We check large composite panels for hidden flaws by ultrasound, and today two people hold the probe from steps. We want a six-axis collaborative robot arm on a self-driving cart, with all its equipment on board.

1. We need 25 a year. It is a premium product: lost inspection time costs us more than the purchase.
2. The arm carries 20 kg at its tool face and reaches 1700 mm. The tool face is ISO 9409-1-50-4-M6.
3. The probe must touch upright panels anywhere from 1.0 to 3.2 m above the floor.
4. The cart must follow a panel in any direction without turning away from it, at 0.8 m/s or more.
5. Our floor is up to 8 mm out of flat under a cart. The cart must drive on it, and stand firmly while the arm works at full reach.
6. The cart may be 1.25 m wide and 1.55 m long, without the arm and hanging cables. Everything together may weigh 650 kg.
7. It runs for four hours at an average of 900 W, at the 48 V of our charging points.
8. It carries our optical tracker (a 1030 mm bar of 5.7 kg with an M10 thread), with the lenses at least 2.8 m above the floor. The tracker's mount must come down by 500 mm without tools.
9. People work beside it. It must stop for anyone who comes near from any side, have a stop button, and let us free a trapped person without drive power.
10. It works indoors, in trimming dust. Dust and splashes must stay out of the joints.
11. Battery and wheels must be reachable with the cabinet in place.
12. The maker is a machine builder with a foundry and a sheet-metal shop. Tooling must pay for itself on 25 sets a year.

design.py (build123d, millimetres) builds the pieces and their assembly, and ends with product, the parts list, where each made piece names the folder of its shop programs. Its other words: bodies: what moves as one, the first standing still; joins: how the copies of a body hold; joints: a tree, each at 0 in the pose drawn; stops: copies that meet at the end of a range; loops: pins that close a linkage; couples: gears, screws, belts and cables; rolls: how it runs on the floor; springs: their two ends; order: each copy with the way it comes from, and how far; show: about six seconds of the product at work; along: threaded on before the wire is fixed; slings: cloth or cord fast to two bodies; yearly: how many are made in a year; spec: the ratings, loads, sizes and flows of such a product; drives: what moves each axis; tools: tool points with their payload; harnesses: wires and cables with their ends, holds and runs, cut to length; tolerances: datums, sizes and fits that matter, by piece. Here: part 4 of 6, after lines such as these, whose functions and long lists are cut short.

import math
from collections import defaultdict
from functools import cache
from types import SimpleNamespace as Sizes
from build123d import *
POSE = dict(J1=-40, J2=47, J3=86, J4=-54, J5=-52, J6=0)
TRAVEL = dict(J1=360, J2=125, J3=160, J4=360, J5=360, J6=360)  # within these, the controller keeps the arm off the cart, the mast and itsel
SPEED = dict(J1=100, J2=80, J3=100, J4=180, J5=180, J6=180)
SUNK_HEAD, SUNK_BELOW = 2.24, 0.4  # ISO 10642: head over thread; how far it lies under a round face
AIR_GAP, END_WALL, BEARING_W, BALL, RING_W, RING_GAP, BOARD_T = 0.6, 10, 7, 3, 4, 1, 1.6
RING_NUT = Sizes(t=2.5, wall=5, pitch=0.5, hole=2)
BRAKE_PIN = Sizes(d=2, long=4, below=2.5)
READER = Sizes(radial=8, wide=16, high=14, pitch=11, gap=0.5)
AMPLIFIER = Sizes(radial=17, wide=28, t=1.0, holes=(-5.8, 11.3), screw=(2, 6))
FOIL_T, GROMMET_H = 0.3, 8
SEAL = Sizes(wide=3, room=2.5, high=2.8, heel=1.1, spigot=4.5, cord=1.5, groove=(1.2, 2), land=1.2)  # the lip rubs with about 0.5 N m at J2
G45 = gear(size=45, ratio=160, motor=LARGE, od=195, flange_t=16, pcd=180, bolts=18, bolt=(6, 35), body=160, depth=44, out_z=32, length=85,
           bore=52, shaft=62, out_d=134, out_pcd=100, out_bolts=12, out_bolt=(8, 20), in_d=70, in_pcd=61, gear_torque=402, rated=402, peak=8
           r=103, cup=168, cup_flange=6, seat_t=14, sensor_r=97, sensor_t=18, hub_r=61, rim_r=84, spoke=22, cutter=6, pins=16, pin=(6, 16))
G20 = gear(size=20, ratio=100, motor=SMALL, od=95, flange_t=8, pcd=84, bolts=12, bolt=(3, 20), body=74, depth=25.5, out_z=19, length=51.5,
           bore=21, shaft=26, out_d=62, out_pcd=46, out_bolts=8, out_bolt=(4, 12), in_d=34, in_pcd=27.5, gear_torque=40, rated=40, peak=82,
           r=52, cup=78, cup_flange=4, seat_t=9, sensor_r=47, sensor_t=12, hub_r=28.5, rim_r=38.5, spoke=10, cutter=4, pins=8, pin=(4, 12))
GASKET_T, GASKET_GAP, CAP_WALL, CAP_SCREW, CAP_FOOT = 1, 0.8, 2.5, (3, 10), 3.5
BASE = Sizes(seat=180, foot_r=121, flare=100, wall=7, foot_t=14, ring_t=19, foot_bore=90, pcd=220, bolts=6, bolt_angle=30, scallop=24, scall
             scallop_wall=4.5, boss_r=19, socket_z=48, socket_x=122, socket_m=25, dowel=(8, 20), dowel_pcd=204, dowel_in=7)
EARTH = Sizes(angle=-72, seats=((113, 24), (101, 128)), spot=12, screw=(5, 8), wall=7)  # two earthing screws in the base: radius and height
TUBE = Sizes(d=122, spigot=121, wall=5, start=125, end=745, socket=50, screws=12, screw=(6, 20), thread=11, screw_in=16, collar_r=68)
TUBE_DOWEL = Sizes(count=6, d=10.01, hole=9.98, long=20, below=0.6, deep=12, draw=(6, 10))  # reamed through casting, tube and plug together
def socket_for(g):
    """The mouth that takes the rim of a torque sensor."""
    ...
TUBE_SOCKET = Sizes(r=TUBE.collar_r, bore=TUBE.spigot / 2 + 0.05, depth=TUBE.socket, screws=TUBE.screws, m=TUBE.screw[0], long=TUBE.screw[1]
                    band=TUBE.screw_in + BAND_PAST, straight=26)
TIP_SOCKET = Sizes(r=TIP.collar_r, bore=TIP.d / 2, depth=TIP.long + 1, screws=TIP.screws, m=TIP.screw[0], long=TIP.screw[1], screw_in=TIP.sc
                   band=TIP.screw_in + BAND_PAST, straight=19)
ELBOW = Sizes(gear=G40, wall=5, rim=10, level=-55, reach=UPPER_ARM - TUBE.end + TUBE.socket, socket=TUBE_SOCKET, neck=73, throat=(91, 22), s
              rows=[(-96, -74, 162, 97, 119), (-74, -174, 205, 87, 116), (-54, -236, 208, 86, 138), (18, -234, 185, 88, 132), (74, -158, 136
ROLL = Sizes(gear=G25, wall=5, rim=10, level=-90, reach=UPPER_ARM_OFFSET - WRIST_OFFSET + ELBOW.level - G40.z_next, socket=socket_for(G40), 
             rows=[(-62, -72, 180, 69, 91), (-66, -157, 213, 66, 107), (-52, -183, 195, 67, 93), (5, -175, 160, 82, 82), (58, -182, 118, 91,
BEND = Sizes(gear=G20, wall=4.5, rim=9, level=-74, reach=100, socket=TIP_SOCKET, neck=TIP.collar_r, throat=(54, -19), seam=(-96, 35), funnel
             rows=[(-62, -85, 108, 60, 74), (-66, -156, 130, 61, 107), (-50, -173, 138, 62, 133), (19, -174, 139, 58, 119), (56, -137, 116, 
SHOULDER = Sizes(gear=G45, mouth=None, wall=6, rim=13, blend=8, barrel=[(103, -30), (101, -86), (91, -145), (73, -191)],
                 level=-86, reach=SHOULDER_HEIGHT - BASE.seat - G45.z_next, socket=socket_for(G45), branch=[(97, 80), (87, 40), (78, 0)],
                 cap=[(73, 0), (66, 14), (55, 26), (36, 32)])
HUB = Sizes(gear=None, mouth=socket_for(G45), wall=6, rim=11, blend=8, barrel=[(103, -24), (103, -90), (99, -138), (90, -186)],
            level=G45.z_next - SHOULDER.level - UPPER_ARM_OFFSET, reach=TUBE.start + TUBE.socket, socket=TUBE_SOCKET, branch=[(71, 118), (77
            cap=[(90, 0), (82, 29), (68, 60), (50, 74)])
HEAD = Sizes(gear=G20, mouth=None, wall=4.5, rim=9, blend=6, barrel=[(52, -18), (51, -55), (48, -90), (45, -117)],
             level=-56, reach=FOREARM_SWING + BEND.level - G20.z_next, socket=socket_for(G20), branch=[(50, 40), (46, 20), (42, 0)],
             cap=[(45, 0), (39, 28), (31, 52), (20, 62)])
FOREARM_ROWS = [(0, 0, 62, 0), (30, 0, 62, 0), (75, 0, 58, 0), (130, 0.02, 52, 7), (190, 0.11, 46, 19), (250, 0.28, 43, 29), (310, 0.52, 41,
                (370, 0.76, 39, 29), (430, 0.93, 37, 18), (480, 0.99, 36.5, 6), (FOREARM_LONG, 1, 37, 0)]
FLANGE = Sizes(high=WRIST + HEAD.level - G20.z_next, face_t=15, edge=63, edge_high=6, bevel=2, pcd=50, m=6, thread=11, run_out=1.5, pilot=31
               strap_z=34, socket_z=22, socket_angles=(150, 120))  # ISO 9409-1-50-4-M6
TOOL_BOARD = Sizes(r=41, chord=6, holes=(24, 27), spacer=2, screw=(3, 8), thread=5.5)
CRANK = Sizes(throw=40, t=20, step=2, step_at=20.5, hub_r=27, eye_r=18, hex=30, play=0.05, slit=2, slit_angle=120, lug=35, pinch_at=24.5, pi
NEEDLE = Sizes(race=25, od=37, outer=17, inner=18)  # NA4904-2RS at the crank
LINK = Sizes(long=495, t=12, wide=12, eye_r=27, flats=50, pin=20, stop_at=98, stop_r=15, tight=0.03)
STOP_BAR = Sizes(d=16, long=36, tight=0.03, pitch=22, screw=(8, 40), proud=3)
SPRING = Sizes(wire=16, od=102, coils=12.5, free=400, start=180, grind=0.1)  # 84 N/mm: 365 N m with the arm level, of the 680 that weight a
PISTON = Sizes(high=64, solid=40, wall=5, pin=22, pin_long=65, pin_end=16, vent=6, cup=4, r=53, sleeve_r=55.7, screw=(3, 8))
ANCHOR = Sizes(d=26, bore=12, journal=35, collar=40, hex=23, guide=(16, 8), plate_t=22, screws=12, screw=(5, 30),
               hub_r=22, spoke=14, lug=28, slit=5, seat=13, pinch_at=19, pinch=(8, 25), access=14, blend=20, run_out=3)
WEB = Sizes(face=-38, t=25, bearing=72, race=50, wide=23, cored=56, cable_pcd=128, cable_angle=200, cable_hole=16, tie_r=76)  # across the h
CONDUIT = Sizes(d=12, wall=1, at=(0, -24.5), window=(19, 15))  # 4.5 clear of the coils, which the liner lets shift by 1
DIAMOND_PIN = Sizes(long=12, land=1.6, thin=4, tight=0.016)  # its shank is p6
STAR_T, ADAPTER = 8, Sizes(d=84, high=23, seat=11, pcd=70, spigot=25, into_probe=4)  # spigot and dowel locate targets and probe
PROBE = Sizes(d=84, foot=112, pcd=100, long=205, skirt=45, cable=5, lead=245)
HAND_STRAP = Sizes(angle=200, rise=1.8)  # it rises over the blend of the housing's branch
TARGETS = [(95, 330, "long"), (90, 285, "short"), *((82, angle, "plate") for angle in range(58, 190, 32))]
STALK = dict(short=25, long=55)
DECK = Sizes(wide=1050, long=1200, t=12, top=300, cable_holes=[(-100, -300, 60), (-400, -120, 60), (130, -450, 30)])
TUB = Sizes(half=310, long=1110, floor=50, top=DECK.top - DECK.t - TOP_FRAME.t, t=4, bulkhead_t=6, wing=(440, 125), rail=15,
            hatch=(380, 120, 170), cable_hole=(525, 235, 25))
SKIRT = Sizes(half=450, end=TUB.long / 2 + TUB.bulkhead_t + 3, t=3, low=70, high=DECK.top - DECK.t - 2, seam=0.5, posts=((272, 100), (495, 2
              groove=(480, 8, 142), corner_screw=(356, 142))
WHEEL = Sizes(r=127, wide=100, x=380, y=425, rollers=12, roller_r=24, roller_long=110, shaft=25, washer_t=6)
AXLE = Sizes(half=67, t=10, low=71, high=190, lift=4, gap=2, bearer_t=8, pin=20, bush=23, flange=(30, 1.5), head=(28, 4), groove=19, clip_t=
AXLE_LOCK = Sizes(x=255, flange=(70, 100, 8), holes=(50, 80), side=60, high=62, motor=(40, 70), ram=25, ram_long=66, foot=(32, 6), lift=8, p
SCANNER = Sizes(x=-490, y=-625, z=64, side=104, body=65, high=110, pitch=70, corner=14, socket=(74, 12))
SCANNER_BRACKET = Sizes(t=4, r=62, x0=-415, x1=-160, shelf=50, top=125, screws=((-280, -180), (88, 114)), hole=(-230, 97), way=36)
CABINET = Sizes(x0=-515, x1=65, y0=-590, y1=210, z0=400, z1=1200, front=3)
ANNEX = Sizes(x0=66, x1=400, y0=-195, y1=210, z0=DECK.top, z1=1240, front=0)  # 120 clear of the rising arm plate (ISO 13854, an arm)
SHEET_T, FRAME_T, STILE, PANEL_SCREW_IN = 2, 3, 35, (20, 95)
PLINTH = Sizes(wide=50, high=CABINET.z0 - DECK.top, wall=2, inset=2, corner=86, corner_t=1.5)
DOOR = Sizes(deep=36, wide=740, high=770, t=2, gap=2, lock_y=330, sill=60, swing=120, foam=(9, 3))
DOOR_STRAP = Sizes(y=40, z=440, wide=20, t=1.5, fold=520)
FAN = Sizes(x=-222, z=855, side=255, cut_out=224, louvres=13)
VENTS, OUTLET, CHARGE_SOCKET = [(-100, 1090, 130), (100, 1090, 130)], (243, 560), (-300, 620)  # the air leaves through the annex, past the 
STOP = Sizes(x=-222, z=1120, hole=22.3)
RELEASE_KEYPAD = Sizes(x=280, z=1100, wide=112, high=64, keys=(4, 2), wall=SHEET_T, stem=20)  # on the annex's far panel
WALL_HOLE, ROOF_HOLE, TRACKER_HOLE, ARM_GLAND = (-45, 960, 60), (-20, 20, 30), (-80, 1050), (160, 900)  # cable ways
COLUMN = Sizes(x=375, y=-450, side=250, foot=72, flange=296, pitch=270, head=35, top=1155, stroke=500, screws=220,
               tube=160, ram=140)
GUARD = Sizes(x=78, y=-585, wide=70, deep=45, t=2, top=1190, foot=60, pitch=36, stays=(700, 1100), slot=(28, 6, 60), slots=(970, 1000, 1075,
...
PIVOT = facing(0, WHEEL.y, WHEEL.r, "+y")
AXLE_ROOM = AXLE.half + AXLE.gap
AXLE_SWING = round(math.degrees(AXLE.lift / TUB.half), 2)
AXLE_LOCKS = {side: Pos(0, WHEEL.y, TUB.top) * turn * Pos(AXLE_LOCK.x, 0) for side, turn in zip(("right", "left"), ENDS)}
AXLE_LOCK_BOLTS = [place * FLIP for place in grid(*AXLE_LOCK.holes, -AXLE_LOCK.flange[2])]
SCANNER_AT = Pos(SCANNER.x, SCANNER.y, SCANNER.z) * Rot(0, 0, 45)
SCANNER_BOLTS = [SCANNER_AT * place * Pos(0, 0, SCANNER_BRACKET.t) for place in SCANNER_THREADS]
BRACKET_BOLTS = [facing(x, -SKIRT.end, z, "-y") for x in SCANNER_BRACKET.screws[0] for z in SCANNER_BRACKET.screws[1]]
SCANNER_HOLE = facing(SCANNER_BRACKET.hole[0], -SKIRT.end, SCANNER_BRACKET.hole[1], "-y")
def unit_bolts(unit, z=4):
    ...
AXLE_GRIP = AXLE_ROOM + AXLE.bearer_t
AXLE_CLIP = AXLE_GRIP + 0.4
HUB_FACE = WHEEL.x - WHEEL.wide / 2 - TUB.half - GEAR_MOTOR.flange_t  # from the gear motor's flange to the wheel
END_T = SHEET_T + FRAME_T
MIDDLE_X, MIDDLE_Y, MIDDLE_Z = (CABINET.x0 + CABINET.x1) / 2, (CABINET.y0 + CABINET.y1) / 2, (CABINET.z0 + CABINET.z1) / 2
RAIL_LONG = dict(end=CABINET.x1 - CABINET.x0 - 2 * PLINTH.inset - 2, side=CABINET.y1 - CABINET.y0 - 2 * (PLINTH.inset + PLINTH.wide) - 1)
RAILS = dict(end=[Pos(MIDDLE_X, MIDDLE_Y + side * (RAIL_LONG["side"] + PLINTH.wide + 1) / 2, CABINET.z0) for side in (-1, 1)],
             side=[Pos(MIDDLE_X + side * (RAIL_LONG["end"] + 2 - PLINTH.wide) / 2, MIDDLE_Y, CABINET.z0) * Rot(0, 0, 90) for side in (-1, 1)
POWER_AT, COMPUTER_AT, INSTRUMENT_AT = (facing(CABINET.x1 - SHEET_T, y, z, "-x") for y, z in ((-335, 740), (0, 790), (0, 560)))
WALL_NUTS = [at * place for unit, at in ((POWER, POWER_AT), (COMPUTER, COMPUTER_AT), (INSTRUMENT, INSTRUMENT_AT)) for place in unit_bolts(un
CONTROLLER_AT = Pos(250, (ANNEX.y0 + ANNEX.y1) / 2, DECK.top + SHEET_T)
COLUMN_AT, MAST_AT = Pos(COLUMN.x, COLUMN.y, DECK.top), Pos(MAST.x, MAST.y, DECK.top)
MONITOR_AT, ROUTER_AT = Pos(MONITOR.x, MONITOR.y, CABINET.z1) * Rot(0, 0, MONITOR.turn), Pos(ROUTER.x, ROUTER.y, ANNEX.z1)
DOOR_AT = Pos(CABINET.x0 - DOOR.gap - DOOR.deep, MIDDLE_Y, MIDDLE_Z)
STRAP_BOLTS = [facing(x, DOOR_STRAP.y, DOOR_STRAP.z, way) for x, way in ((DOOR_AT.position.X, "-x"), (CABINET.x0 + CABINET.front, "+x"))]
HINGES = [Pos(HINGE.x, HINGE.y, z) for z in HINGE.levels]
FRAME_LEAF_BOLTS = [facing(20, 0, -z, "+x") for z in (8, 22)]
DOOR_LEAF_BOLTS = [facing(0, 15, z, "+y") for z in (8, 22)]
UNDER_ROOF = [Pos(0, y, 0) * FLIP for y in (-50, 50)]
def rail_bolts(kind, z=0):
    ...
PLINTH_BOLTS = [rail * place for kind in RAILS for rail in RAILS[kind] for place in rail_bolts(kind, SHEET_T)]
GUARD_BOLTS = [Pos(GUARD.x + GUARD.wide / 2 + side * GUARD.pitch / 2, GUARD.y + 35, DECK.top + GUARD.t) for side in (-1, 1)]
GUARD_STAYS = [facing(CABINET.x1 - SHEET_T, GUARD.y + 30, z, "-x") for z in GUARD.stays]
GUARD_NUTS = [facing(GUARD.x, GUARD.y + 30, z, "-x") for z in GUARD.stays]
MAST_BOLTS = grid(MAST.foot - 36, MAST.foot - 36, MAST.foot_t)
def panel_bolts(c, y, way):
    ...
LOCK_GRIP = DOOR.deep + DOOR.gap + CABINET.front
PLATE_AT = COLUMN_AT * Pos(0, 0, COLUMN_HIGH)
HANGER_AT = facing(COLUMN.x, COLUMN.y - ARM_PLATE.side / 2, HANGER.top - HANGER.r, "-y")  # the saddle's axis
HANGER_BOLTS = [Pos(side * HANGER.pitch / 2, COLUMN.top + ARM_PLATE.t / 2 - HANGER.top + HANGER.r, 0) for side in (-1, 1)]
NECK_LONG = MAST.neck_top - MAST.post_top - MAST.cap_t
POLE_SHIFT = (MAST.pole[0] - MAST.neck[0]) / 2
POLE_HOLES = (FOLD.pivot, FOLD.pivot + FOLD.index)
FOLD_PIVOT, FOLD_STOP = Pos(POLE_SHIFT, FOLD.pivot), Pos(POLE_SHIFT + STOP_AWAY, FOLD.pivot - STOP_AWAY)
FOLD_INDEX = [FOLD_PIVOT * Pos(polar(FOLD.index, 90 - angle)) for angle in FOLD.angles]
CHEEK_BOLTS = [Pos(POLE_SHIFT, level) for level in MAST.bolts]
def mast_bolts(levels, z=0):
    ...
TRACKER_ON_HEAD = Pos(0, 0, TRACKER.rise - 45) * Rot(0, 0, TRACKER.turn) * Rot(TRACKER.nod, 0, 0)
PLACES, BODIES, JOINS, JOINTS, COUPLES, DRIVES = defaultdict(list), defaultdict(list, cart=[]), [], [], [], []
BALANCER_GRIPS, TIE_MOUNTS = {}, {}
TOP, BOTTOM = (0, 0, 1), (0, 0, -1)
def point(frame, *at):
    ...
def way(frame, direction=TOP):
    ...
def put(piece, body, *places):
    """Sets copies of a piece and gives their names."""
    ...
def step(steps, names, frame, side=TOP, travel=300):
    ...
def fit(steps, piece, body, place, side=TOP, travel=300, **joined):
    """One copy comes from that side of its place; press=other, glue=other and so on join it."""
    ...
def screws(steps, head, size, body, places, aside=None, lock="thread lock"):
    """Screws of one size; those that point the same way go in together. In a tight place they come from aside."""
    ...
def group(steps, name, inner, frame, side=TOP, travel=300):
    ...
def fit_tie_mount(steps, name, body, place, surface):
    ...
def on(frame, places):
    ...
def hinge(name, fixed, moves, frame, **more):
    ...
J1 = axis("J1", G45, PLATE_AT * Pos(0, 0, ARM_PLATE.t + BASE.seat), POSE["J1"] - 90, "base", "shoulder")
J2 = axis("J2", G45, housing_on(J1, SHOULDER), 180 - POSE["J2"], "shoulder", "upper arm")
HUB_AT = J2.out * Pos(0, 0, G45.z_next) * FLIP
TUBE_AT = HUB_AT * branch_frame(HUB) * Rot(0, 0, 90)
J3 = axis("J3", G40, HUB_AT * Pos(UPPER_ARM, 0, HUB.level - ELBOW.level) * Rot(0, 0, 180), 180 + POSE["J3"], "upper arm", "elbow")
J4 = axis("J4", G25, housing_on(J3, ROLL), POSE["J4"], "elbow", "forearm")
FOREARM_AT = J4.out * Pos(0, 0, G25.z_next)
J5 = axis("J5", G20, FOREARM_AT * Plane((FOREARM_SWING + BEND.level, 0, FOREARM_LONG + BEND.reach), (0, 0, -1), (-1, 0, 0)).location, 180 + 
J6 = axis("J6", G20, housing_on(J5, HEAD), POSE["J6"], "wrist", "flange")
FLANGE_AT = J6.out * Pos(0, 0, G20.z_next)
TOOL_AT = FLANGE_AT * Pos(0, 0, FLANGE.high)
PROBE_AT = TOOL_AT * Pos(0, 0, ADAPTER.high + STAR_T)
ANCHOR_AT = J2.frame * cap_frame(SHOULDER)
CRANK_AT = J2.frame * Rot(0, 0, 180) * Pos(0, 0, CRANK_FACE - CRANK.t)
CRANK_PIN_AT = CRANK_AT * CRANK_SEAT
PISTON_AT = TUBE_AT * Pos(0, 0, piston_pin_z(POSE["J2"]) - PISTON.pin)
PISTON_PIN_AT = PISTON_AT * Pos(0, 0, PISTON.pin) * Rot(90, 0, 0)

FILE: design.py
STRAPS = {"Base strap": ("base", J1.frame * Pos(0, 0, BASE.flare + 10 - BASE.seat) * Rot(0, 0, -25), G45.r, 16),
          "Upper arm strap": ("upper arm", TUBE_AT * Pos(0, 0, 660) * Rot(0, 0, 180), TUBE.d / 2, 8),
          "Forearm strap": ("forearm", FOREARM_AT * forearm_station(FOREARM_ROWS[5]) * Rot(0, 0, -40), FOREARM_ROWS[5][2], 5),
          "Wrist strap": ("forearm", FOREARM_AT * forearm_station(FOREARM_ROWS[6]) * Rot(0, 0, -60), FOREARM_ROWS[6][2], 5),
          "Hand strap": ("wrist", J6.frame * Rot(0, 0, HAND_STRAP.angle), G20.r, 5),
          "Tool strap": ("flange", FLANGE_AT * Pos(0, 0, FLANGE.strap_z) * Rot(0, 0, PROBE.lead), G20.r, 5)}


# ---------------------------------------------------------------- the arm, from the base out
def fit_drive(steps, j, housing):
    """Builds a drive aside, screws it into its housing, and adds seal, torque sensor, encoders and board."""
    g, m, frame, rotor = j.gear, j.gear.motor, j.frame, f"{j.name} rotor"
    drive, stator, seal, output, electronics = [], [], [], [], []

    def level(z):
        return frame * Pos(0, 0, z)

    motor_at, bearing_at = level(g.z_stack - m.stack), level(g.z_bearing)
    reducer = put(f"Reducer housing {g.size}", j.case, frame) + put(f"Reducer output {g.size}", j.output, j.out) + put(f"Wave generator {g.size}", rotor, frame)
    step(drive, reducer, frame)
    shaft = fit(drive, f"Rotor shaft {g.size}", rotor, frame, BOTTOM)
    magnets = fit(drive, f"Motor rotor {m.name}", rotor, motor_at, BOTTOM, glue=shaft)
    screws(drive, "Cap", m.rotor_screw, rotor, on(frame, input_bolts(g, g.z_input - m.hub)))
    cup = fit(stator, f"Motor housing {g.size}", j.case, frame)
    stack, j.windings = put(f"Motor stator {m.name}", j.case, motor_at) + put(f"Motor windings {m.name}", j.case, motor_at)
    step(stator, [stack, j.windings], frame)
    group(drive, f"{j.name} stator", stator, frame, BOTTOM)
    fit(drive, f"Wave washer {m.name}", j.case, level(g.z_bearing + BEARING_W), BOTTOM)
    inner, outer = put(f"Tail bearing inner ring {m.name}", rotor, bearing_at) + put(f"Tail bearing outer ring {m.name}", j.case, bearing_at)
    step(drive, [inner, outer] + put(f"Tail bearing balls {m.name}", j.case, bearing_at), frame, BOTTOM)
    fit(drive, "Brake pin", rotor, frame * brake_pin_at(g) * Pos(0, 0, -BRAKE_PIN.long / 2), press=shaft)
    j.brake, disc = put(f"Brake {m.name}", j.case, level(g.z_back)) + put(f"Brake disc {m.name}", rotor, level(g.z_back))
    step(drive, [j.brake, disc], frame, BOTTOM)
    screws(drive, "Cap", m.brake_screw, j.case, on(frame, brake_bolts(m, g.z_brake)))
    fit(drive, f"Motor encoder ring {m.name}", rotor, level(g.z_ring), BOTTOM)
    fit(drive, f"Ring nut {m.tail}", rotor, level(g.z_tail), BOTTOM)  # both ring nuts on medium thread locker
    JOINS.extend([[stack, cup, "glue"], [inner, shaft, "press"]])
    group(steps, f"{j.name} drive", drive, frame)
    screws(steps, "Cap", g.bolt, j.case, on(frame, circle_of(g.pcd, g.bolts, g.flange_t)))

    ring = fit(seal, f"Seal ring {g.size}", j.case, frame)
    fit(seal, f"Lip seal {g.size}", j.case, level(g.z_next - SEAL.room), press=ring)
    cord, = put(f"O-ring {g.size}", j.case, level(g.z_lip - SEAL.land - SEAL.groove[1] / 2))
    seal.append({"put": [cord], "in_place": "opened"})
    JOINS.extend([cord, other, "press"] for other in (ring, housing))
    group(steps, f"{j.name} seal", seal, frame)
    sensor = fit(output, f"Torque sensor {g.size}", j.output, j.out)
    j.tube = fit(output, f"Cable tube {g.size}", j.output, j.out, glue=sensor)
    j.foil = fit(output, f"Strain gauge foil {g.size}", j.output, j.out * Pos(0, 0, g.z_sensor), glue=sensor)
    group(steps, f"{j.name} sensor", output, frame)
    screws(steps, "Cap", g.out_bolt, j.output, on(j.out, output_bolts(g, sensor_head_z(g))))
    j.amplifier = fit(steps, "Torque amplifier board", j.output, j.out * amplifier_at(g, g.z_sensor + FOIL_T))
    screws(steps, "Cap", AMPLIFIER.screw, j.output, on(j.out, amplifier_bolts(g, g.z_sensor + FOIL_T + AMPLIFIER.t)))

    steady = put(f"Tube bearing inner ring {m.name}", j.output, level(g.z_tail)) + put(f"Tube bearing outer ring {m.name}", rotor, level(g.z_tail))
    step(steps, steady, frame, BOTTOM)
    JOINS.append([steady[1], shaft, "glue"])
    fit(steps, f"Output encoder ring {m.name}", j.output, level(g.z_out_ring), BOTTOM)
    fit(steps, f"Ring nut {m.steady[0]}", j.output, level(g.z_out_ring - RING_NUT.t), BOTTOM)
    j.reader = fit(steps, f"Encoder reader {m.name}", j.case, level(g.z_brake), BOTTOM)
    screws(steps, "Cap", (2, 20), j.case, on(frame, reader_bolts(m, g.z_brake - READER.high)))
    step(steps, put(f"Standoff {m.name}", j.case, *on(frame, posts(m, g.z_back))), frame, BOTTOM)
    j.board = fit(electronics, f"Driver board {m.name}", j.case, level(g.z_board) * FLIP)
    if j is not J2:
        j.board_grommet = fit(electronics, f"Board grommet {m.name}", j.case, level(g.z_board), press=j.board)
    group(steps, f"{j.name} board", electronics, frame, BOTTOM)
    screws(steps, "Cap", (3, 10), j.case, on(frame, posts(m, g.z_board - BOARD_T)))
    if j is not J2:
        j.grommet = fit(steps, f"Wire grommet {m.name}", j.output, j.out * Pos(0, 0, g.z_sensor), press=j.tube)

    sense = -1 if j is J2 else 1
    hinge(j.name, j.case, j.output, level(g.out_z), range=[-TRAVEL[j.name] - sense * POSE[j.name], TRAVEL[j.name] - sense * POSE[j.name]])
    hinge(rotor, j.case, rotor, frame)
    COUPLES.append({"follows": rotor, "drive": j.name, "ratio": -g.ratio, "between": [reducer[2], reducer[1]], "unit": True})
    DRIVES.append({"joint": j.name, "by": [stack, magnets], "rated": g.rated, "peak": g.peak, "speed": SPEED[j.name], "brake": True})


def close_socket(steps, s, kind, body, mouth, housing, dowelled=()):
    """A ring of sunk screws, dowels through the pieces inside, and the band that covers them."""
    screws(steps, "Sunk", (s.m, s.long), body, on(mouth, socket_screws(s)))
    for place in on(mouth, SOCKET_DOWELS if dowelled else []):
        dowel = fit(steps, "Tube dowel", body, place * Pos(0, 0, -TUBE_DOWEL.below), travel=TUBE_DOWEL.long + 5)
        JOINS.extend([dowel, other, "press"] for other in (housing, *dowelled))
    name, = put(f"Cover band {kind}", body, mouth)
    steps.append({"put": [name], "in_place": "opened"})
    JOINS.append([name, housing, "press"])  # it grips by its own stretch


def fit_on_sensor(steps, j, piece, place):
    """The next link slides over a sensor's rim."""
    name, = put(piece, j.output, place)
    step(steps, [name], j.frame)
    close_socket(steps, socket_for(j.gear), j.gear.size, j.output, j.out * Pos(0, 0, j.gear.z_next) * FLIP, name)
    return name


def fit_cap(steps, name, bolts, body, frame):
    fit(steps, f"{name} gasket", body, frame * Pos(0, 0, (GASKET_GAP - GASKET_T) / 2), travel=100)
    fit(steps, f"{name} cap", body, frame * Pos(0, 0, GASKET_GAP), travel=100)
    screws(steps, "Cap", CAP_SCREW, body, on(frame * Pos(0, 0, GASKET_GAP + CAP_FOOT), bolts))

def fit_upper_arm(steps):
    """Hub, anchor shaft and crank; then the tube with the counterbalance inside."""
    body, hub, tube, pack = "upper arm", [], [], []
    housing = fit(hub, "Upper arm hub", body, HUB_AT)
    bearing_at = J2.frame * Pos(0, 0, ANCHOR_SHOULDER)
    inner, outer = put("Crank bearing inner ring", "shoulder", bearing_at) + put("Crank bearing outer ring", body, bearing_at)
    step(hub, [inner, outer], HUB_AT)
    shaft = fit(hub, "Anchor shaft", "shoulder", J2.frame, BOTTOM, press=inner)
    JOINS.append([outer, housing, "glue"])
    fit(hub, "Wire guide", "shoulder", J2.frame * Pos(0, 0, CRANK_FACE), press=shaft)
    fit_tie_mount(hub, "hub", body, HUB_AT * Pos(0, WEB.tie_r, WEB.face - WEB.t / 2 - 4) * FLIP * Rot(0, 0, 90), housing)
    hub[-1] = {"put": hub[-1]["put"], "path": [way(HUB_AT, move) for move in ((0, 0, -40), (0, -WEB.tie_r, 0), (0, 0, -200))]}
    group(steps, "hub", hub, J2.frame, travel=400)
    close_socket(steps, HUB.mouth, G45.size, body, HUB_AT, housing)
    plate = fit(steps, "Anchor plate", "shoulder", ANCHOR_AT)  # on flange sealant, which is not drawn
    screws(steps, "Sunk", ANCHOR.screw, "shoulder", on(ANCHOR_AT * Pos(0, 0, ANCHOR.plate_t), anchor_bolts()))
    step(steps, put("Cap screw M{}x{}, thread lock".format(*ANCHOR.pinch), "shoulder", ANCHOR_AT * ANCHOR_PINCH), ANCHOR_AT * ANCHOR_PINCH, travel=100)
    fit(steps, "Blanking plug", "shoulder", ANCHOR_AT * ANCHOR_PINCH * Pos(0, 0, ANCHOR_RIM - 6), travel=30, press=plate)
    fit(steps, "Crank", "shoulder", CRANK_AT, clamp=shaft)
    screws(steps, "Cap", CRANK.pinch, "shoulder", [CRANK_AT * CRANK_PINCH], way(TUBE_AT, (0, 0, 200)))
    JOINS.append([plate, shaft, "clamp"])

    eye = CRANK_PIN_AT * Pos(0, 0, NEEDLE.inner / 2)
    link_at = Plane(eye.position, PISTON_PIN_AT.position - eye.position, way(eye)).location
    stop_at, small_eye = (link_at * Pos(x, 0, 0) for x in (LINK.stop_at, LINK.long))
    link = fit(pack, "Balancer link", "link", link_at)
    fit(pack, "Stop bar", "link", stop_at, press=link)
    screws(pack, "Set", STOP_BAR.screw, "link", on(stop_at * Pos(STOP_BAR.d + STOP_BAR.proud - STOP_BAR.screw[1], 0, 0), JACK_HOLES), lock="nylon patch")
    needles = put("Needle bearing outer ring", "link", link_at) + put("Needle bearing inner ring", "shoulder", eye)
    step(pack, needles, link_at)
    seat = fit(pack, "Spring seat", body, TUBE_AT, travel=600)
    swivel = put("Piston bearing outer ring", "link", small_eye) + put("Piston bearing inner ring", "piston", small_eye)
    step(pack, swivel, link_at)
    JOINS.extend([rings[0], link, "press"] for rings in (needles, swivel))
    fit(pack, "Spring liner", body, TUBE_AT, travel=600)
    screws(pack, "Sunk", PISTON.screw, body, on(TUBE_AT, LINER_SCREWS))
    fit(pack, "Balance spring", body, TUBE_AT * Pos(0, 0, SPRING.start - SPRING.grind), travel=600)
    piston = fit(pack, "Piston", "piston", PISTON_AT)  # a press squeezes the spring until the pin is in
    fit(pack, "Piston pin", "piston", PISTON_AT * PISTON_BORE * Pos(0, 0, -PISTON.r - PISTON.pin_end), press=piston)
    fit(pack, "Piston sleeve", "piston", PISTON_AT)
    screws(pack, "Sunk", PISTON.screw, "piston", on(PISTON_AT, SLEEVE_SCREWS))
    conduit = fit(pack, "Conduit", body, TUBE_AT * Pos(*CONDUIT.at), TOP, 700, glue=seat)
    arm = fit(tube, "Upper arm tube", body, TUBE_AT)
    group(tube, "counterbalance", pack, TUBE_AT, BOTTOM, 700)
    fit(tube, "Tube plug", body, TUBE_AT, glue=conduit)
    for end, place in zip(("foot", "head"), (Pos(*CONDUIT.at, CONDUIT_ENDS[0]) * FLIP, Pos(*CONDUIT.at, CONDUIT_ENDS[1]))):
        BALANCER_GRIPS[end] = fit(tube, "Conduit grommet", body, TUBE_AT * place, press=conduit), TUBE_AT * place
    place = ANCHOR_AT * Pos(0, 0, ANCHOR.plate_t)
    BALANCER_GRIPS["shaft"] = fit(steps, "Shaft grommet", "shoulder", place, press=shaft), place
    group(steps, "upper arm", tube, TUBE_AT)
    close_socket(steps, TUBE_SOCKET, "tube", body, HUB_AT * branch_mouth(HUB), housing, (arm, seat))
    fit(steps, "Crank pin", "shoulder", CRANK_PIN_AT)  # the stop bar's set screws draw the eye over its seat, and are then wound back
    fit(steps, "Grease nipple", "shoulder", CRANK_PIN_AT * Pos(0, 0, CRANK_PIN_TOP))
    hinge("balancer crank", "shoulder", "link", CRANK_PIN_AT)
    JOINTS.append({"name": "balancer piston", "type": "slide", "on": body, "moves": "piston", "at": point(PISTON_PIN_AT, 0, 0, 0), "axis": way(TUBE_AT),
                   "range": [piston_pin_z(TRAVEL["J2"]) - piston_pin_z(POSE["J2"]) - 0.5, piston_pin_z(0) - piston_pin_z(POSE["J2"]) + 0.5]})


def fit_flange(steps):
    """Sockets and board are fitted and wired on the bench; one plug joins them to the arm."""
    body, inner, seat, b = "flange", [], FLANGE_AT * TOOL_BOARD_SEAT, TOOL_BOARD
    flange = fit(inner, "Tool flange", body, FLANGE_AT)
    for place in tool_sockets():
        fit(inner, "Tool socket", body, FLANGE_AT * place, travel=15)
    step(inner, put("Board spacer", body, *on(seat, TOOL_BOARD_BOLTS)), seat)
    fit(inner, "Tool board", body, seat * Pos(0, 0, b.spacer))
    screws(inner, "Cap", b.screw, body, on(seat * Pos(0, 0, b.spacer + BOARD_T), TOOL_BOARD_BOLTS))
    group(steps, "flange", inner, FLANGE_AT)
    close_socket(steps, socket_for(G20), G20.size, body, FLANGE_AT * FLIP, flange)


def fit_tool(steps):
    body, plate_at = "flange", TOOL_AT * Pos(0, 0, ADAPTER.high)
    fit(steps, "Tool dowel", body, TOOL_AT * Pos(FLANGE.pcd / 2, 0, -DIAMOND_PIN.long / 2), press="Tool flange-1")
    adapter = fit(steps, "Tool adapter", body, TOOL_AT)
    fit(steps, "Probe dowel", body, PROBE_AT * Pos(FLANGE.pcd / 2, 0, ADAPTER.into_probe - 20), press=adapter)
    screws(steps, "Cap", (6, 20), body, on(TOOL_AT, circle_of(FLANGE.pcd, 4, ADAPTER.seat, 45)))
    star = []
    fit(star, "Target plate", body, plate_at)
    for number, (r, angle, mount) in enumerate(TARGETS, 1):
        foot, target = plate_at * Pos(polar(r, angle)), []
        if mount in STALK:
            fit(star, f"Target stalk {mount}", body, foot * Pos(0, 0, STAR_T))
            screws(star, "Cap", (5, 16), body, [foot * FLIP])
        seat = foot * Pos(0, 0, STAR_T + STALK.get(mount, 0))
        ball = fit(target, "Target ball", body, seat)
        for place in on(seat, REFLECTOR_SEATS):
            fit(target, "Reflector", body, place, travel=5, glue=ball)
        group(star, f"target {number}", target, seat, travel=100)
    group(steps, "targets", star, plate_at)
    screws(steps, "Sunk", (5, 16), body, on(plate_at, circle_of(ADAPTER.pcd, 4, STAR_T - SUNK_BELOW)))
    step(steps, put("Probe head", body, PROBE_AT) + put("Probe shoe", body, PROBE_AT * Pos(0, 0, PROBE.long)), PROBE_AT)
    screws(steps, "Cap", (5, 16), body, on(PROBE_AT, circle_of(PROBE.pcd, 4, 8)))


def build_arm():
    steps = []
    base = fit(steps, "Base", "base", J1.frame)
    fit(steps, "Base socket", "base", J1.frame * BASE_SOCKET)
    screws(steps, "Button", EARTH.screw, "base", on(J1.frame, EARTH_SCREWS), lock="nylon patch")
    fit_drive(steps, J1, base)
    fit_drive(steps, J2, fit_on_sensor(steps, J1, "Shoulder housing", J2.frame))
    fit_upper_arm(steps)
    elbow = fit(steps, "Elbow housing", "upper arm", J3.frame, (-1, 0, 0))
    close_socket(steps, TUBE_SOCKET, "elbow", "upper arm", J3.frame * branch_mouth(ELBOW), elbow, ("Upper arm tube-1", "Tube plug-1"))
    fit_drive(steps, J3, elbow)
    fit_drive(steps, J4, fit_on_sensor(steps, J3, "J4 housing", J4.frame))
    fit_on_sensor(steps, J4, "Forearm", FOREARM_AT)
    bend = fit(steps, "J5 housing", "forearm", J5.frame, (-1, 0, 0))
    close_socket(steps, TIP_SOCKET, "tip", "forearm", J5.frame * branch_mouth(BEND), bend)
    fit_drive(steps, J5, bend)
    fit_drive(steps, J6, fit_on_sensor(steps, J5, "J6 housing", J6.frame))
    fit_flange(steps)
    fit_cap(steps, "Shoulder", rim_bolts(SHOULDER), "shoulder", ANCHOR_AT * Pos(0, 0, ANCHOR.plate_t))
    fit_cap(steps, "Hub", rim_bolts(HUB), "upper arm", HUB_AT * cap_frame(HUB))
    for name, h, j in (("Elbow", ELBOW, J3), ("J4", ROLL, J4), ("J5", BEND, J5)):
        fit_cap(steps, name, seam_bolts(h), j.case, j.frame * seam_frame(h))
    fit_cap(steps, "J6", rim_bolts(HEAD), J6.case, J6.frame * cap_frame(HEAD))
    return steps


# ---------------------------------------------------------------- the cart
NEAR, FAR, LEFT = (0, -1, 0), (0, 1, 0), (-1, 0, 0)
PAST_CROSS_BAR = [[0, -200, 0], [0, 0, 300]]


def clinch_nuts(steps, m, holes, t, sheet):
    """Nuts behind the holes of a sheet that is too thin for a thread."""
    for hole in holes:
        nut, = put(f"Clinch nut M{m}", "cart", hole * Pos(0, 0, -t) * FLIP)
        steps.append({"put": [nut], "path": [way(hole, (0, 0, -20)), [0, 0, 1000]]})
        JOINS.append([nut, sheet, "press"])


def fit_grommet(steps, piece, place):
    steps.append({"put": put(piece, "cart", place), "in_place": "opened"})


def across(y):
    """The frame of a plate that stands across the cart on the pivot's axis, and grows from y toward the near end."""
    return Pos(0, WHEEL.y + y, WHEEL.r) * Rot(90, 0, 0)


def fit_axle(steps):
    """The welded axle slides in through the tub's windows, and is pinned between its bearers."""
    body, axle = "far axle", []
    for side, place in AXLE_LOCKS.items():
        lock = f"{side} axle lock"
        unit = put("Axle lock", "cart", place) + put("Axle lock ram", lock, place * Pos(0, 0, AXLE.high - TUB.top))
        steps.append({"put": unit, "path": [[0, 0, -3], way(place, (-100, 0, 0)), [0, 0, 3], *PAST_CROSS_BAR]})
        bolts = put("Cap screw M6x16, thread lock", "cart", *on(place, AXLE_LOCK_BOLTS))
        steps.append({"put": bolts, "path": [[0, 0, -21], way(place, (-150, 0, 0)), *PAST_CROSS_BAR]})
        JOINTS.append({"name": lock, "type": "slide", "on": "cart", "moves": lock, "at": point(place, 0, 0, 0), "axis": [0, 0, 1], "range": [0, AXLE_LOCK.lift]})
        DRIVES.append({"joint": lock, "by": unit, "rated": 1000, "peak": 2000, "speed": 3, "brake": True})
    cheeks = [fit(axle, "Axle cheek", body, across(y)) for y in (AXLE.half, AXLE.t - AXLE.half)]
    for side in (-1, 1):
        plate = fit(axle, "Axle end plate", body, Plane((side * TUB.half, WHEEL.y, WHEEL.r), (0, side, 0), (side, 0, 0)).location)
        pad = fit(axle, "Axle pad", body, Pos(side * (TUB.half - AXLE.t), WHEEL.y, AXLE.high) * ENDS[side < 0], weld=plate)
        JOINS.extend([piece, cheek, "weld"] for piece in (plate, pad) for cheek in cheeks)
    for cheek, turn in zip(cheeks, (Rot(), FLIP)):
        fit(axle, "Axle bush", body, PIVOT * turn * Pos(0, 0, AXLE.half), press=cheek)
    group(steps, "pendulum axle", axle, Pos(), LEFT, 700)
    steps.append({"put": put("Axle pin", "cart", PIVOT), "path": PAST_CROSS_BAR})
    steps.append({"put": put("Axle circlip", "cart", PIVOT * Pos(0, 0, AXLE_CLIP)), "in_place": "opened"})
    hinge(body, "cart", body, PIVOT, range=[-AXLE_SWING, AXLE_SWING], holds_by="load", after={f"{side} axle lock": AXLE_LOCK.lift for side in AXLE_LOCKS})


def fit_chassis(steps):
    tub = fit(steps, "Chassis tub", "cart", Pos())
    pads = [fit(steps, "Wheel pad", "cart", Plane((side * (TUB.half - TUB.t), -WHEEL.y, WHEEL.r), (0, side, 0), (side, 0, 0)).location, (0, 1, 0), weld=tub) for side in (1, -1)]
    for y in (AXLE_GRIP, -AXLE_ROOM):
        fit(steps, "Axle bearer", "cart", across(y), (0, 1, 0), weld=tub)
    clinch_nuts(steps, 6, TUB_NUTS, TUB.t, tub)
    for y in (-160, 160):
        fit(steps, "Battery rail", "cart", Pos(12 - TUB.half, y, TUB.floor + TUB.t), weld=tub)
    bulkheads = [fit(steps, "Bulkhead", "cart", end, NEAR, weld=tub) for end in ENDS]  # MAG fillets inside
    JOINS.extend([pad, bulkheads[0], "weld"] for pad in pads)
    outrigger = fit(steps, "Outrigger", "cart", Pos(), weld=tub)
    frame = fit(steps, "Top frame", "cart", Pos(), weld=tub)
    JOINS.extend([frame, plate, "weld"] for plate in [*bulkheads, *pads, outrigger])
    for hole in (end * hole for end in ENDS for hole in CABLE_HOLES):
        fit(steps, "Tub grommet", "cart", hole, snap=tub)
    for hand, side in (("left", -1), ("right", 1)):
        for lamp, (y, z) in TIE_MOUNT.over_axle.items():
            fit_tie_mount(steps, f"far_{hand}_{lamp}", "cart", Plane((side * (TUB.half - TUB.t), y, z), (0, 0, 1), (-side, 0, 0)).location, tub)
            steps[-1] = {"put": steps[-1]["put"], "path": [[-100 * side, 0, 0], *PAST_CROSS_BAR]}
    fit_axle(steps)
    for name, axle in AXLES.items():
        # The axes of the four rollers on the floor lie round the cart's middle, each with a lever of 569 about it.
        wheel, hand, carrier = f"{name} wheel", "right" if name in ("near left", "far right") else "left", "cart" if "near" in name else "far axle"
        unit = put("Wheel gear motor", carrier, axle) + put("Wheel shaft", wheel, axle)
        step(steps, unit, axle)
        screws(steps, "Cap", (8, 20), carrier, on(axle, GEAR_MOTOR_BOLTS))
        tyre = fit(steps, f"Mecanum wheel {hand}", wheel, axle * Pos(0, 0, HUB_FACE + WHEEL.wide / 2))
        fit(steps, "Hub washer", wheel, axle * Pos(0, 0, HUB_FACE + 60))
        screws(steps, "Cap", (10, 20), wheel, [axle * Pos(0, 0, HUB_FACE + 60 + WHEEL.washer_t)])
        JOINTS.append({"name": wheel, "type": "hinge", "on": carrier, "moves": wheel, "at": point(axle, 0, 0, 0), "axis": [1, 0, 0]})
        DRIVES.append({"joint": wheel, "by": unit, "rated": 36, "peak": 88, "speed": 562, "brake": True})
        WHEELS.append([wheel, tyre])
    fit(steps, "Battery", "cart", BATTERY_AT, LEFT, 600)
    screws(steps, "Button", (6, 12), "cart", on(BATTERY_AT * Pos(-BATTERY.ear_t, 0, 0), BATTERY_BOLTS))
    fit(steps, "Vehicle controller", "cart", VEHICLE_AT)
    screws(steps, "Cap", (VEHICLE.m, 8), "cart", on(VEHICLE_AT, unit_bolts(VEHICLE)))
    fit(steps, "Deck", "cart", Pos())
    screws(steps, "Sunk", (8, 20), "cart", DECK_BOLTS)
    for x, y, d in DECK.cable_holes:
        fit_grommet(steps, f"Deck grommet {d}", Pos(x, y, DECK.top))


def fit_skirts(steps):
    for name, end in zip(("Near skirt", "Far skirt"), ENDS):
        skirt = fit(steps, name, "cart", end, NEAR)
        screws(steps, "Button", (6, 12), "cart", on(end, SKIRT_BOLTS))
        screws(steps, "Button", (6, 10), "cart", on(end, CORNER_SCREWS))
        for lamp in LAMPS:
            fit(steps, "Lamp", "cart", end * lamp, snap=skirt)
        outpost, out = [], Pos(0, -SCANNER_BRACKET.t, 0)
        bracket = fit(outpost, "Scanner bracket", "cart", end)
        fit(outpost, "Tub grommet", "cart", end * out * SCANNER_HOLE, snap=bracket)
        fit_tie_mount(outpost, bracket, "cart", end * Pos(SCANNER_BRACKET.hole[0] - 85, SCANNER.y + 8, SCANNER.z) * Rot(0, 0, 90), bracket)
        fit(outpost, "Safety scanner", "cart", end * SCANNER_AT)
        screws(outpost, "Button", (6, 12), "cart", on(end, SCANNER_BOLTS))
        group(steps, f"{name} scanner", outpost, end, NEAR)
        screws(steps, "Button", (6, 16), "cart", on(end * out, BRACKET_BOLTS))
    fit(steps, "Keypad", "cart", KEYPAD_AT, snap="Near skirt-1")
    for side in ENDS:
        step(steps, put("Skirt post", "cart", *on(side, PANEL_POSTS)), side, LEFT)
        panel = fit(steps, "Side panel", "cart", side, polar(1, 135))  # slantwise, past the scanner
        screws(steps, "Button", (6, 12), "cart", [side * post * Pos(0, 0, SKIRT_POST_LONG + SKIRT.t) for post in PANEL_POSTS], lock="nylon patch")
        for lamp in SIDE_LAMPS:
            fit(steps, "Lamp", "cart", side * lamp, snap=panel)


def welded_shell(name, c):
    """Shell and end frames, TIG stitched inside."""
    steps, frames = [], []
    body = fit(steps, f"{name} shell", "cart", Pos())
    for y, face, side, looks in ((c.y0 + SHEET_T, c.y0 + SHEET_T, NEAR, "-y"), (c.y1 - END_T, c.y1 - SHEET_T, FAR, "+y")):
        end = []
        frames.append(fit(end, f"{name} end frame", "cart", Pos(0, y, 0)))
        clinch_nuts(end, 6, panel_bolts(c, face, looks), FRAME_T, frames[-1])
        group(steps, f"{frames[-1]} with nuts", end, Pos(), side)
        JOINS.append([frames[-1], body, "weld"])
    if c is CABINET:
        clinch_nuts(steps, 4, WALL_NUTS, SHEET_T, body)
        front = fit(steps, "Door frame", "cart", Pos(), LEFT, weld=body)
        JOINS.extend([front, frame, "weld"] for frame in frames)
    return steps


def fit_panels(steps, name, c, near):
    group(steps, f"{name} panel", near, Pos(), NEAR, 150)
    screws(steps, "Button", (6, 12), "cart", panel_bolts(c, c.y0, "-y"))
    far = []
    fit(far, f"{name} far panel", "cart", Pos(0, c.y1 - SHEET_T, 0))
    if c is CABINET:
        fit(far, "Charge socket", "cart", CHARGE_AT)
        fit(far, "Panel nut", "cart", CHARGE_AT * Pos(0, 0, -SHEET_T) * FLIP)
    group(steps, f"{name} back", far, Pos(), FAR)
    screws(steps, "Button", (6, 12), "cart", panel_bolts(c, c.y1, "+y"))


STOP_AT, FAN_AT = facing(STOP.x, CABINET.y0, STOP.z, "-y"), facing(FAN.x, CABINET.y0, FAN.z, "-y")
GLAND_AT = facing(ARM_GLAND[0], ANNEX.y0, ARM_GLAND[1], "-y")
CHARGE_AT = facing(CHARGE_SOCKET[0], CABINET.y1, CHARGE_SOCKET[1], "+y")
RELEASE_AT = facing(RELEASE_KEYPAD.x, ANNEX.y1, RELEASE_KEYPAD.z, "+y")
LOCK_AT = DOOR_AT * facing(0, DOOR.lock_y, 0, "-x")


def fit_rail(steps, kind, place):
    """The sleeves are pushed in from the ends and bonded; bonded corner covers close the mouths of the end rails."""
    inner = []
    rail = fit(inner, f"Plinth {kind} rail", "cart", place)
    for side, bolt in zip((-1, 1), rail_bolts(kind, PLINTH.wall - PLINTH.high)):
        fit(inner, "Plinth sleeve", "cart", place * bolt, (side, 0, 0), glue=rail)
    if kind == "end":
        middle = place * Pos(0, 0, -PLINTH.high / 2) * ENDS[place.position.Y > MIDDLE_Y]
        for turn in (0, 180):
            fit(inner, "Plinth corner", "cart", middle * Rot(0, turn, 0) * Pos(-RAIL_LONG[kind] / 2 - 1, -PLINTH.wide / 2), NEAR, glue=rail)
    group(steps, f"sleeved {rail}", inner, Pos())


def fit_guard(steps):
    guard = []
    clinch_nuts(guard, 4, GUARD_NUTS, GUARD.t, fit(guard, "Cable guard", "cart", Pos()))
    group(steps, "guard", guard, Pos())
    screws(steps, "Button", (6, 12), "cart", GUARD_BOLTS)
    step(steps, put("Guard spacer", "cart", *GUARD_NUTS), Pos(), NEAR)
    screws(steps, "Cap", (4, 20), "cart", GUARD_STAYS, (-600, 150, 0))

def fit_cabinet(steps):
    for kind, places in RAILS.items():
        for place in places:
            fit_rail(steps, kind, place)
    group(steps, "cabinet", welded_shell("Cabinet", CABINET), Pos())
    for bolt in PLINTH_BOLTS:
        screws(steps, "Cap", (8, 110), "cart", [bolt], Vector(MIDDLE_X, MIDDLE_Y, MIDDLE_Z) - bolt.position)
    for x, y, _ in DECK.cable_holes[:2]:
        fit_grommet(steps, "Edge grommet 60", Pos(x, y, CABINET.z0 + SHEET_T))
    fit_grommet(steps, "Edge grommet 60", facing(CABINET.x1, *WALL_HOLE[:2], "+x"))
    fit(steps, "Edge grommet 30", "cart", Pos(*ROOF_HOLE[:2], CABINET.z1), snap="Cabinet shell-1")
    for piece, unit, at in (("Power unit", POWER, POWER_AT), ("Computer", COMPUTER, COMPUTER_AT), ("Ultrasonic instrument", INSTRUMENT, INSTRUMENT_AT)):
        fit(steps, piece, "cart", at, travel=700)
        screws(steps, "Cap", (4, 10), "cart", on(at, unit_bolts(unit)))
    step(steps, put("Monitor", "cart", MONITOR_AT) + put("Monitor stand", "cart", MONITOR_AT), Pos())
    screws(steps, "Cap", (5, 10), "cart", on(MONITOR_AT * Pos(0, 0, -SHEET_T), UNDER_ROOF), (0, 500, -150))
    fit_guard(steps)

    group(steps, "annex", welded_shell("Annex", ANNEX), Pos(), (1, 0, 0))
    steps.append({"put": put("Arm controller", "cart", CONTROLLER_AT), "path": [[0, 0, 50], [0, 500, 0]]})
    bolts = on(CONTROLLER_AT, unit_bolts(CONTROLLER))
    screws(steps, "Cap", (8, 16), "cart", bolts[:2], (0, -150, 100))
    screws(steps, "Cap", (8, 16), "cart", bolts[2:], (0, 150, 100))
    fit(steps, "Router", "cart", ROUTER_AT)
    screws(steps, "Cap", (5, 10), "cart", on(ROUTER_AT * Pos(0, 0, -SHEET_T), UNDER_ROOF), (0, -200, -300), lock="nylon patch")
    panel = []
    fit(panel, "Annex near panel", "cart", Pos(0, ANNEX.y0, 0))
    fit(panel, "Cable gland", "cart", GLAND_AT)
    fit(panel, "Gland nut", "cart", GLAND_AT * Pos(0, 0, -SHEET_T) * FLIP)
    fit_panels(steps, "Annex", ANNEX, panel)
    fit(steps, "Outlet filter", "cart", facing(OUTLET[0], ANNEX.y1, OUTLET[1], "+y"), snap="Annex far panel-1")
    fit(steps, "Release keypad", "cart", RELEASE_AT, snap="Annex far panel-1")

    door = []
    fit(steps, "Door seal", "cart", Pos(CABINET.x0, MIDDLE_Y, MIDDLE_Z), LEFT, glue="Door frame-1")
    fit(door, "Door", "door", DOOR_AT)
    for place in HINGES:
        step(door, put("Hinge frame leaf", "cart", place) + put("Hinge door leaf", "door", place), place, NEAR)
        screws(door, "Cap", (5, 10), "door", on(place * Pos(0, DOOR.t, 0), DOOR_LEAF_BOLTS))
    step(door, put("Lock case", "door", LOCK_AT) + put("Lock plug", "lock", LOCK_AT), LOCK_AT)
    fit(door, "Panel nut", "door", LOCK_AT * Pos(0, 0, -DOOR.t) * FLIP)
    group(steps, "door", door, Pos(), LEFT)
    screws(steps, "Cap", (5, 12), "cart", [place * Pos(CABINET.front, 0, 0) * bolt for place in HINGES for bolt in FRAME_LEAF_BOLTS])
    steps.append({"put": put("Lock cam", "lock", LOCK_AT), "path": [[60, 0, 0], [0, 200, 0]]})
    screws(steps, "Button", (6, 12), "lock", [LOCK_AT * Pos(0, 0, -LOCK_GRIP - 4) * FLIP], (150, 200, 0))
    steps.append({"put": put("Door strap", "cart", Pos()), "in_place": "threaded"})
    for bolt, body, t, aside in zip(STRAP_BOLTS, ("door", "cart"), (DOOR.t, CABINET.front), (None, (150, 300, 100))):
        steps.append({"put": put("Strap nut", body, bolt * Pos(0, 0, -t - DOOR_STRAP.t) * FLIP), "path": [way(bolt, (0, 0, -3)), [0, 0, 60], [120, 0, 0], [0, 300, 0]]})
        screws(steps, "Button", (6, 12), body, [bolt], aside)
    hinge("door", "cart", "door", HINGES[0], range=[0, DOOR.swing], after={"lock": 90}, holds_by="hand")
    hinge("lock", "door", "lock", LOCK_AT, range=[0, 90], holds_by=["Lock case-1", "Lock plug-1"])

    panel = []
    sheet = fit(panel, "Cabinet near panel", "cart", Pos(0, CABINET.y0, 0))
    fit(panel, "Filter fan", "cart", FAN_AT, snap=sheet)
    fit(panel, "Stop button plate", "cart", STOP_AT)
    fit(panel, "Emergency stop button", "cart", STOP_AT * Pos(0, 0, 1))
    fit(panel, "Panel nut", "cart", STOP_AT * Pos(0, 0, -SHEET_T) * FLIP)
    fit_panels(steps, "Cabinet", CABINET, panel)
    fit(steps, "Edge grommet 30", "cart", facing(TRACKER_HOLE[0], CABINET.y1, TRACKER_HOLE[1], "+y"), snap="Cabinet far panel-1")
    fit_tie_mount(steps, "roof", "cart", Pos(0, -130, CABINET.z1), "Cabinet shell-1")
    fit(steps, "Keyboard", "cart", Pos(-445, -385, CABINET.z1), rests="Cabinet shell-1")
    fit(steps, "Remote control", "cart", Pos(5, -430, CABINET.z1), rests="Cabinet shell-1")


NECK_AT = Pos(MAST.x + MAST.shift, MAST.y, MAST.neck_top)
HEAD_AT = NECK_AT * Pos(POLE_SHIFT, 0, MAST.pole_top - MAST.neck_top + MAST.top_t)


def fit_folding_pole(steps):
    upper, t, shim = [], MAST.cheek_t, FOLD.spacer[2]
    between = MAST.neck[1] + 2 * shim
    near = NECK_AT * facing(0, -between / 2, 0, "-y")
    far, heads = near * Pos(0, 0, -between - t), near * Pos(0, 0, t)
    pole = fit(upper, "Mast pole", "mast top", NECK_AT * Pos(0, 0, MAST.gap))
    fit(upper, "Mast top plate", "mast top", HEAD_AT * Pos(0, 0, -MAST.top_t), weld=pole)
    for bolt in mast_bolts(POLE_HOLES[::-1]):
        fit(upper, "Pole sleeve", "mast top", NECK_AT * bolt * Pos(0, 0, MAST.pole[2] - MAST.pole[1]), NEAR, glue=pole)
    for z, cheek, side in ((-shim, near, TOP), (-between, far, BOTTOM)):
        step(steps, put("Cheek washer", "cart", *on(near * Pos(0, 0, z), CHEEK_BOLTS)), near, side, 20)
        fit(steps, "Mast cheek", "cart", cheek, side)
    fit(steps, "Stop sleeve", "cart", near * FOLD_STOP * Pos(0, 0, -between), (1, 0, 0))
    screws(steps, "Cap", (8, 75), "cart", on(heads, [*CHEEK_BOLTS, FOLD_STOP]))
    step(steps, put("Nut M8", "cart", *[far * place * FLIP for place in (*CHEEK_BOLTS, FOLD_STOP)]), Pos(), FAR)
    group(steps, "pole", upper, Pos())
    step(steps, put("Friction washer", "cart", *[near * FOLD_PIVOT * Pos(0, 0, z) for z in (-shim, -between)]), Pos(), LEFT, 60)
    fit(steps, "Pivot washer", "cart", heads * FOLD_PIVOT)
    screws(steps, "Cap", (8, 75), "cart", [heads * FOLD_PIVOT * Pos(0, 0, MAST.pivot_washer[2])])
    fit(steps, "Nut M8", "cart", far * FOLD_PIVOT * FLIP)
    pin_at, out = heads * FOLD_INDEX[0], LOCK_PIN.long + 2
    fit(steps, "Lock pin", "mast pin", pin_at)
    JOINTS.append({"name": "mast pin", "type": "slide", "on": "cart", "moves": "mast pin", "at": point(pin_at, 0, 0, 0), "axis": way(pin_at), "range": [0, out], "comes_out": True})
    hinge("mast fold", "cart", "mast top", near * FOLD_PIVOT * Pos(0, 0, -between / 2) * FLIP, range=[0, FOLD.angles[-1]], after={"mast pin": out},
          holds_by=["Friction washer-1", pole])


def fit_mast(steps):
    lower = []
    foot = fit(lower, "Mast foot", "cart", MAST_AT)
    post = fit(lower, "Mast post", "cart", MAST_AT * Pos(0, 0, MAST.foot_t), weld=foot)  # MAG fillets all round
    cap = fit(lower, "Mast post cap", "cart", Pos(MAST.x, MAST.y, MAST.post_top), weld=post)
    neck = fit(lower, "Mast neck", "cart", NECK_AT * Pos(0, 0, -NECK_LONG), weld=cap)
    for bolt in mast_bolts(MAST.bolts):
        fit(lower, "Neck sleeve", "cart", NECK_AT * bolt * Pos(0, 0, MAST.neck[2] - MAST.neck[1]), FAR, glue=neck)
    fit(lower, "Neck plug", "cart", NECK_AT, press=neck)
    group(steps, "mast", lower, Pos(), FAR)
    screws(steps, "Cap", (10, 20), "cart", on(MAST_AT, MAST_BOLTS))
    fit_folding_pole(steps)
    fit(steps, "Head stud", "mast top", HEAD_AT * Pos(0, 0, 25 - MAST.top_t), glue="Mast top plate-1")  # screwed in with thread locker
    fit(steps, "Tilt head", "mast top", HEAD_AT)
    fit(steps, "Optical tracker", "mast top", HEAD_AT * TRACKER_ON_HEAD)
    spindle = Pos(point(HEAD_AT * TRACKER_ON_HEAD, -55, 0, -36)) * Rot(0, 0, TRACKER.turn + SPARE_COIL.turned) * Rot(0, -90, 0)
    steps.append({"put": put("Spare coil", "mast top", spindle * Pos(7 + SPARE_COIL.d / 2 - 0.1 - SPARE_COIL.r, 0, 0)), "in_place": "wound"})
    JOINS.append(["Spare coil-1", "Tilt head-1", "linked"])
    for tube, levels in TIE_MOUNT.on_mast.items():
        for end, z in zip(("foot", "top"), levels):
            fit_tie_mount(steps, f"{tube} {end}", "mast top" if tube == "pole" else "cart", facing(MAST.x, MAST.y + getattr(MAST, tube)[1] / 2, z, "+y"), f"Mast {tube}-1")


def fit_column(steps):
    column, ram = put("Lifting column", "cart", COLUMN_AT) + put("Lifting column ram", "base", COLUMN_AT)
    step(steps, [column, ram], Pos())
    screws(steps, "Cap", (10, 35), "cart", on(COLUMN_AT, grid(COLUMN.pitch, COLUMN.pitch, 10)))
    steps.append({"put": put("Bellows", "cart", COLUMN_AT * Pos(0, 0, COLUMN.foot)), "in_place": "opened"})
    JOINS.extend(["Bellows-1", end, "glue"] for end in (column, ram))  # its collars cling to self-adhesive hook tape
    plate = fit(steps, "Arm plate", "base", PLATE_AT)
    for place in base_dowels(ARM_PLATE.t + BASE.dowel_in - BASE.dowel[1]):
        fit(steps, "Base dowel", "base", PLATE_AT * place, press=plate)
    screws(steps, "Cap", (10, 30), "base", on(PLATE_AT, grid(COLUMN.screws, COLUMN.screws, ARM_PLATE.t - ARM_PLATE.sunk)))
    hanger = []
    back = fit(hanger, "Hanger back", "base", HANGER_AT)
    saddle = fit(hanger, "Hanger saddle", "base", HANGER_AT * Pos(0, 0, HANGER.t), weld=back)  # TIG stitches
    fit(hanger, "Hanger front", "base", HANGER_AT * Pos(0, 0, HANGER.t + HANGER.deep), weld=saddle)
    group(steps, "hanger", hanger, HANGER_AT)
    screws(steps, "Button", (6, 12), "base", on(HANGER_AT * Pos(0, 0, HANGER.t), HANGER_BOLTS))
    steps.append({"put": put("Cable coil", "base", HANGER_AT), "in_place": "wound"})
    JOINS.append(["Cable coil-1", saddle, "rests"])
    JOINTS.append({"name": "lift", "type": "slide", "on": "cart", "moves": "base", "at": point(PLATE_AT, 0, 0, 0), "axis": [0, 0, 1], "range": [0, COLUMN.stroke]})
    DRIVES.append({"joint": "lift", "by": [column, ram], "rated": 2500, "peak": 4000, "speed": 40, "brake": True})


ORDER, WHEELS = [], []
fit_chassis(ORDER)
fit_cabinet(ORDER)
fit_mast(ORDER)
fit_column(ORDER)
fit_skirts(ORDER)
group(ORDER, "arm", build_arm(), Pos(), travel=100)
for foot_bolt in foot_bolts(0):
    screws(ORDER, "Cap", (10, 30), "base", [J1.frame * foot_bolt * Pos(0, 0, BASE.foot_t - BASE.seat)], foot_bolt.position * 0.3 + Vector(0, 0, 90))
fit_tool(ORDER)
for (strap, (carrier, strap_at, _, _)), link_name in zip(STRAPS.items(), ("Base-1", "Upper arm tube-1", "Forearm-1", "Forearm-1", "J6 housing-1", "Tool flange-1")):
    ORDER.append({"put": put(strap, carrier, strap_at), "in_place": "tied"})
    JOINS.append([f"{strap}-1", link_name, "tie"])


# ================================================================ wiring
# Rails, each with its fuse:
#   48 V, 63 A   battery > power unit (main switch, fuses, safety relay, two contactors); the charge socket feeds it with 20 A
#   48 V, 50 A   contactor 1 > vehicle controller > four wheel drives (12 A each) and the column (each with its own driver, brake and encoder)
#   48 V, 32 A   contactor 2 > arm controller > base socket > chain through the six driver boards, for the motors alone; the cart stands while the arm works.
#                The controller's electronic breaker passes 20 A without end, and 26 A for the seconds of a lift of J2 and J3 at full load and speed
#   48 V, 8 A    a fuse in clips on each of the four wires that leave a large driver board (5 A each; 3.5 A on the two to the wrist)
#   48 V, 6 A    power unit, ahead of the contactors > logic of the arm controller, which makes the next two rails
#   48 V, 2 A    its two-channel brake output > VBRAKE along the chain > 0.5 A and a switch on every board > brake
#   24 V, 3 A    release keypad; chain > logic of the driver boards; tool board > two tool sockets (1 A each), each with three inputs and three switched outputs
#   24 V, 8 A    power unit's converter, ahead of the contactors > fan (2 A), computer > monitor, tracker, router, instrument > probe
#   24 V, 6 A    the same converter > logic of the vehicle controller > scanners, lamps, keypad, axle locks, and the logic and brake release of wheels and column
# Each driver board runs its joint's motor (plug J3) and brake (plug J5), reads both encoders (plug J4) and the torque sensor (plug J6), and talks CAN along the chain.
# The bus ends in 120 ohm in the arm controller and on the tool board. The encoders count whole turns without power, so that no joint winds up its wires.
# At the joints' rated torque a large motor (0.2 N m/A) draws 16 A, and 35 A at the peak; a small one (0.15 N m/A) draws 5 A.
# The stop button works the safety relay on two channels, for a stop of category 1: the drives ramp down, the cart, which its controller holds to 1.0 m/s, at 1 m/s2;
# a second later both contactors and the brake output drop, and all brakes close by their springs. Controllers, boards and tool stay alive.
# The scanners give a protective stop on two channels of their own (GUARD): the arm halts under power (category 2) and goes on when the field is clear.
# With the contactors off, the enabling key and an axis key of the release keypad open that one brake while both are held; the shorted motor damps its fall.
# The wheels get torque (STO) only while the arm is STOWED, the column DOWN and the axle's locks are up; arm and column move only while both locks bear.
HARNESSES = []
